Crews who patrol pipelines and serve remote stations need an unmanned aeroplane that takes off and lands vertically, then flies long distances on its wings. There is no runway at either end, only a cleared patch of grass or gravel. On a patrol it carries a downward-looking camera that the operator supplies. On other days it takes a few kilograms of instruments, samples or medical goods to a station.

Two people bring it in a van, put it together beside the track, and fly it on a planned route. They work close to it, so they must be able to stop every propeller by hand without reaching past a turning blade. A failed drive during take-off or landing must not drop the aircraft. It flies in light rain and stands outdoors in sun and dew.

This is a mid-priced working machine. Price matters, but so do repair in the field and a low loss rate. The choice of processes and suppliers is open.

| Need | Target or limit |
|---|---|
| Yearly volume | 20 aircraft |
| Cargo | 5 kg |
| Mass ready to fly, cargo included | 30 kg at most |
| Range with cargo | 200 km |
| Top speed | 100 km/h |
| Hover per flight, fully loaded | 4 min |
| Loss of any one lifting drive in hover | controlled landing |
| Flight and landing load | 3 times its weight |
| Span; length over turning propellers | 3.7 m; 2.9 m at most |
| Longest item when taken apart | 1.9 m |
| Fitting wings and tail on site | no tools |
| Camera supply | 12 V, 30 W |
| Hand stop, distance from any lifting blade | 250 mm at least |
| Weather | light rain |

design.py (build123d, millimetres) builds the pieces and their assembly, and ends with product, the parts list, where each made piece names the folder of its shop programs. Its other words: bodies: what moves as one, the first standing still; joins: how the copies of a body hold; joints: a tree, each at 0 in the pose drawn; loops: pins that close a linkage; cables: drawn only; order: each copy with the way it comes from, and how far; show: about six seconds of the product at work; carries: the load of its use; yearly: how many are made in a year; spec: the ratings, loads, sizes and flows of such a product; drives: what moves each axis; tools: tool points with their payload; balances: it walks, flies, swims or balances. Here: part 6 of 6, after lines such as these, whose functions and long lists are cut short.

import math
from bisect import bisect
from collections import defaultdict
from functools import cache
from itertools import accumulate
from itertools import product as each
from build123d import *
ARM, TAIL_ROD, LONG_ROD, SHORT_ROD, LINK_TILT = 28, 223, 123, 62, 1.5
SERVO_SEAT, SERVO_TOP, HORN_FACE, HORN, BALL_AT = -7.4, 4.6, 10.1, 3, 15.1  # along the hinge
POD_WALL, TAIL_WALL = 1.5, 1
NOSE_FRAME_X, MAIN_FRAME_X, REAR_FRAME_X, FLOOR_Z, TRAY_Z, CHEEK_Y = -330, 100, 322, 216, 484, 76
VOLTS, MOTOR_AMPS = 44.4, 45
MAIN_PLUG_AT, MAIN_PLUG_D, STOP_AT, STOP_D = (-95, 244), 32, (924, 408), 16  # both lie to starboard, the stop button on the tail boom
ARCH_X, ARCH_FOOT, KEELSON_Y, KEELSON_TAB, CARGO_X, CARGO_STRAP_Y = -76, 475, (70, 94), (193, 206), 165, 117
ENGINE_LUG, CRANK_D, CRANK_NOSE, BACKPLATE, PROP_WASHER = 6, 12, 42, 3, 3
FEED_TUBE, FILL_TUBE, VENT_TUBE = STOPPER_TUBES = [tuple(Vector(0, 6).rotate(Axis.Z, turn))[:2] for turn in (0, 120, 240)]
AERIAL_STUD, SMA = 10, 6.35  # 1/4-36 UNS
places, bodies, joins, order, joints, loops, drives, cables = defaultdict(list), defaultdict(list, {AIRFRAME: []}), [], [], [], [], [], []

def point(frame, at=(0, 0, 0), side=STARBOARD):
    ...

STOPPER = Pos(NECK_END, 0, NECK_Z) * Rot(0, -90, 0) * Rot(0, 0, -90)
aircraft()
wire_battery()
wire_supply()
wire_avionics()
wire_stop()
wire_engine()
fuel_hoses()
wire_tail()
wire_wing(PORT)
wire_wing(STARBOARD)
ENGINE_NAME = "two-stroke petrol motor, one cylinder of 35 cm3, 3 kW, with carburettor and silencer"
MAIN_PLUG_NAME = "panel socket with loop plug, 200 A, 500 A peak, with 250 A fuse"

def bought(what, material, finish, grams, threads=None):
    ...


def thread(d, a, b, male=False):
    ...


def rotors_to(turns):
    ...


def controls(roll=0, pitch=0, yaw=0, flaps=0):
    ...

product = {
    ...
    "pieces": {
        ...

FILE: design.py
        "Crankshaft": bought(ENGINE_NAME, "steel", "aluminium", 190, [thread(10, (0, 0, 18), (0, 0, CRANK_NOSE), True), thread(5, (0, 0, CRANK_NOSE), (0, 0, CRANK_NOSE - 12))]),
        "Throttle lever": bought(ENGINE_NAME, "steel", "zinc steel", 9, [thread(3, (0, ARM, -HORN), (0, ARM, 0))]),
        "Exhaust tube": bought("PTFE exhaust tube 21 x 17, 75 long", "PTFE", "white plastic", 19),
        "Cruise propeller": bought("wooden propeller 18 x 10", "beech", "beech", 78),
        "Spinner": bought("spinner cone 64", "aluminium", "aluminium", 42),
        "Spinner backplate": bought("spinner backplate 64", "aluminium", "aluminium", 25),
        "Propeller washer": bought("propeller washer 10 x 30 x 3", "aluminium", "aluminium", 5),
        "Filler cap": bought("self-sealing refuelling valve 22 with tethered screw cap, for 3 mm hose", "aluminium", "black paint", 18),
        "Ignition box": bought("capacitor discharge ignition 6 to 8.4 V", "aluminium", "aluminium", 120),
        "Ignition cut-out": bought("opto-isolated ignition switch 8.4 V 3 A", "ABS", "black plastic", 12),
        "Tyre": bought("model wheel 100 x 30, bore 6", "rubber", "black rubber", 70),
        "Wheel hub": bought("model wheel 100 x 30, bore 6", "PA6", "#c8bd98 plastic", 30),
        "Lift battery": bought("lithium polymer pack 22.2 V 16 Ah 25 C, with thermistor and a balance lead to its protection board", "lithium polymer", "blue plastic", 1990),
        "Battery strap": bought("hook and loop strap 25 x 500", "fabric", "black fabric", 12),
        "Cargo strap": bought("hook and loop strap 25 x 1000", "fabric", "black fabric", 23),
        "Autopilot": bought("autopilot with three inertial units and barometer, 5 V", "aluminium", "orange paint", 75),
        "Satellite receiver": bought("satellite receiver with compass, 5 V", "ABS", "black plastic", 33),
        "Rangefinder": bought("laser rangefinder 40 m, 5 V", "ABS", "black plastic", 15),
        "Aerial": bought("rod aerial 900 MHz on an SMA bulkhead socket", "ABS", "black plastic", 18, [thread(SMA, (0, 0, 0), (0, 0, -AERIAL_STUD), True)]),
        "Pitot probe": bought("pitot probe with airspeed sensor, 5 V", "aluminium", "aluminium", 12),

        "Ignition switch": bought("toggle switch 28 V 5 A, M6 x 0.75 bush", "steel and plastic", "zinc steel", 4, [{**thread(6, (0, 0, -POD_WALL), (0, 0, 6), True), "pitch": 0.75}]),
        "Arming switch": bought("two-pole toggle switch 28 V 5 A, M6 x 0.75 bush", "steel and plastic", "zinc steel", 6, [{**thread(6, (0, 0, -POD_WALL), (0, 0, 6), True), "pitch": 0.75}]),
        "Stop button": bought("sealed latching stop button, two break contacts 28 V 3 A, M16 x 1 bush", "steel and plastic", "red plastic", 16, [thread(STOP_D, (0, 0, 0), (0, 0, -8), True)]),
        "Nose axle": bought("clevis pin ISO 2341 A 6 x 50", "stainless steel", "stainless steel", 13),
        "Beacon": bought("LED beacon 5 V 1 W", "PC", "white plastic", 9),
        "Main plug": bought(MAIN_PLUG_NAME, "ABS", "red plastic", 50),
        "Main socket": bought(MAIN_PLUG_NAME, "ABS", "black plastic", 40, [thread(MAIN_PLUG_D, (0, 0, 0), (0, 0, -11), True)]),
        "Contactor": bought("solid-state contactor 100 V, 200 A, 500 A peak, with precharge, stop loop and remote off", "aluminium", "black paint", 130),
        "Current sensor": bought("battery protection board: Hall current sensor 500 A, 12 cell voltages and two thermistors, on a CAN lead", "ABS", "black plastic", 40),
        "First 5 V regulator": bought("regulator 100 V to 5 V 3 A", "ABS", "black plastic", 20),
        "Second 5 V regulator": bought("regulator 100 V to 5 V 3 A", "ABS", "black plastic", 20),
        "Servo regulator": bought("regulator 100 V to 7.4 V 15 A", "ABS", "black plastic", 36),
        "Camera regulator": bought("regulator 100 V to 12 V 3 A", "ABS", "black plastic", 20),
        "Telemetry radio": bought("telemetry radio 900 MHz, 5 V", "ABS", "grey plastic", 25),
        "Control receiver": bought("control receiver 2.4 GHz, 5 V", "ABS", "black plastic", 12),
        "Ignition battery": bought("lithium polymer pack 7.4 V 2.2 Ah with protection board and thermistor", "ABS", "blue plastic", 105),
        "Backup battery": bought("self-charging backup pack 7.4 V 0.9 Ah with protection board, thermistor, change-over diodes and switch input", "ABS", "blue plastic", 62),
    },
    "bodies": dict(bodies),
    "joins": joins,
    "joints": joints,
    "loops": loops,
    "drives": drives,
    # 44.4 V, two packs in series by their plugs, 150 A in hover and 360 A with all motors at their peak, in 25 mm2: main plug with fuse and contactor
    #   in plus, current sensor in minus, power board. Each motor has its own 60 A fuse, XT60 socket, pair of 4 mm2 wires, two poles of the wing
    #   plug and 60 A controller: 19 A in hover, 45 A at most. Three phases run to each motor.
    # 44.4 V, 5 A, from ahead of the contactor: the four regulators, each behind a fuse of its own.
    # 5 V, 3 A, from two regulators: autopilot, and from it receivers, radio, rangefinder, pitot probe and beacon.
    # 7.4 V, 15 A, from the servo regulator: the autopilot's servo rail, and one lead to each of the seven servos.
    # 7.4 V, 0.9 Ah, from the backup battery: takes over autopilot and servos for ten minutes if the packs or the main fuse fail.
    #   It is on only while the arming switch is.
    # 12 V, 3 A, from the camera regulator: the socket on the camera plate.
    # 7.4 V, 1 A, from the ignition battery: hand switch, stop button, opto switch, ignition box, spark plug and Hall sensor.
    # The current sensor reads both packs' cells and thermistors by their balance leads, and reports to the autopilot on four cores.
    # Stopping: the stop button, behind the rotors, opens the contactor and the ignition. The arming switch and the control receiver open the
    #   contactor too, without the autopilot; the main plug is pulled from outside. Wings, tail and nacelle part at plugs.
    "cables": cables,
    "order": order,
    "show": [
        {"move": {**rotors_to(3), "cruise propeller": 720, **controls(flaps=30)}, "seconds": 1.5, "steady": True},
        {"move": {**rotors_to(6), "cruise propeller": 2160, "throttle": 38, **controls(pitch=-25)}, "seconds": 1.5, "steady": True},
        {"move": {"cruise propeller": 3240, **controls(20, 15, 25)}, "seconds": 1, "steady": True},
        {"move": {"cruise propeller": 4320, **controls(-20, 0, -25)}, "seconds": 1, "steady": True},
        {"move": {**rotors_to(8), "cruise propeller": 4680, "throttle": 0, **controls()}, "seconds": 1, "steady": True}],
    # Cargo goes in through the nose, over packs and deck, and is strapped to the floor between the main and the rear frame.
    "tools": [{"on": "Cargo floor-1", "at": [CARGO_X, 0, FLOOR_Z], "payload_kg": 5}],
    "carries": [{"on": ["Cargo floor-1"], "newtons": 50}],
    "balances": True,
    # The mass is an estimate: 30 kg at take-off, less 5 kg of cargo and 2.5 kg of fuel.
    # In these materials it weighs 26 kg empty, so 33 kg with both. It hovers at 5400 rpm on 6.5 kW; at 7000 rpm the coaxial pairs lift 50 to 55 kg
    "spec": {"grams": 22500, "volts": VOLTS, "watts": 6500, "hot": {"Engine-1": 180, "Silencer-1": 300},
             "flows": [{"of": "petrol", "in": point(STOPPER, (*FILL_TUBE, 8)), "out": point(STOPPER, (*FEED_TUBE, 8)), "bore": 2}]},
}
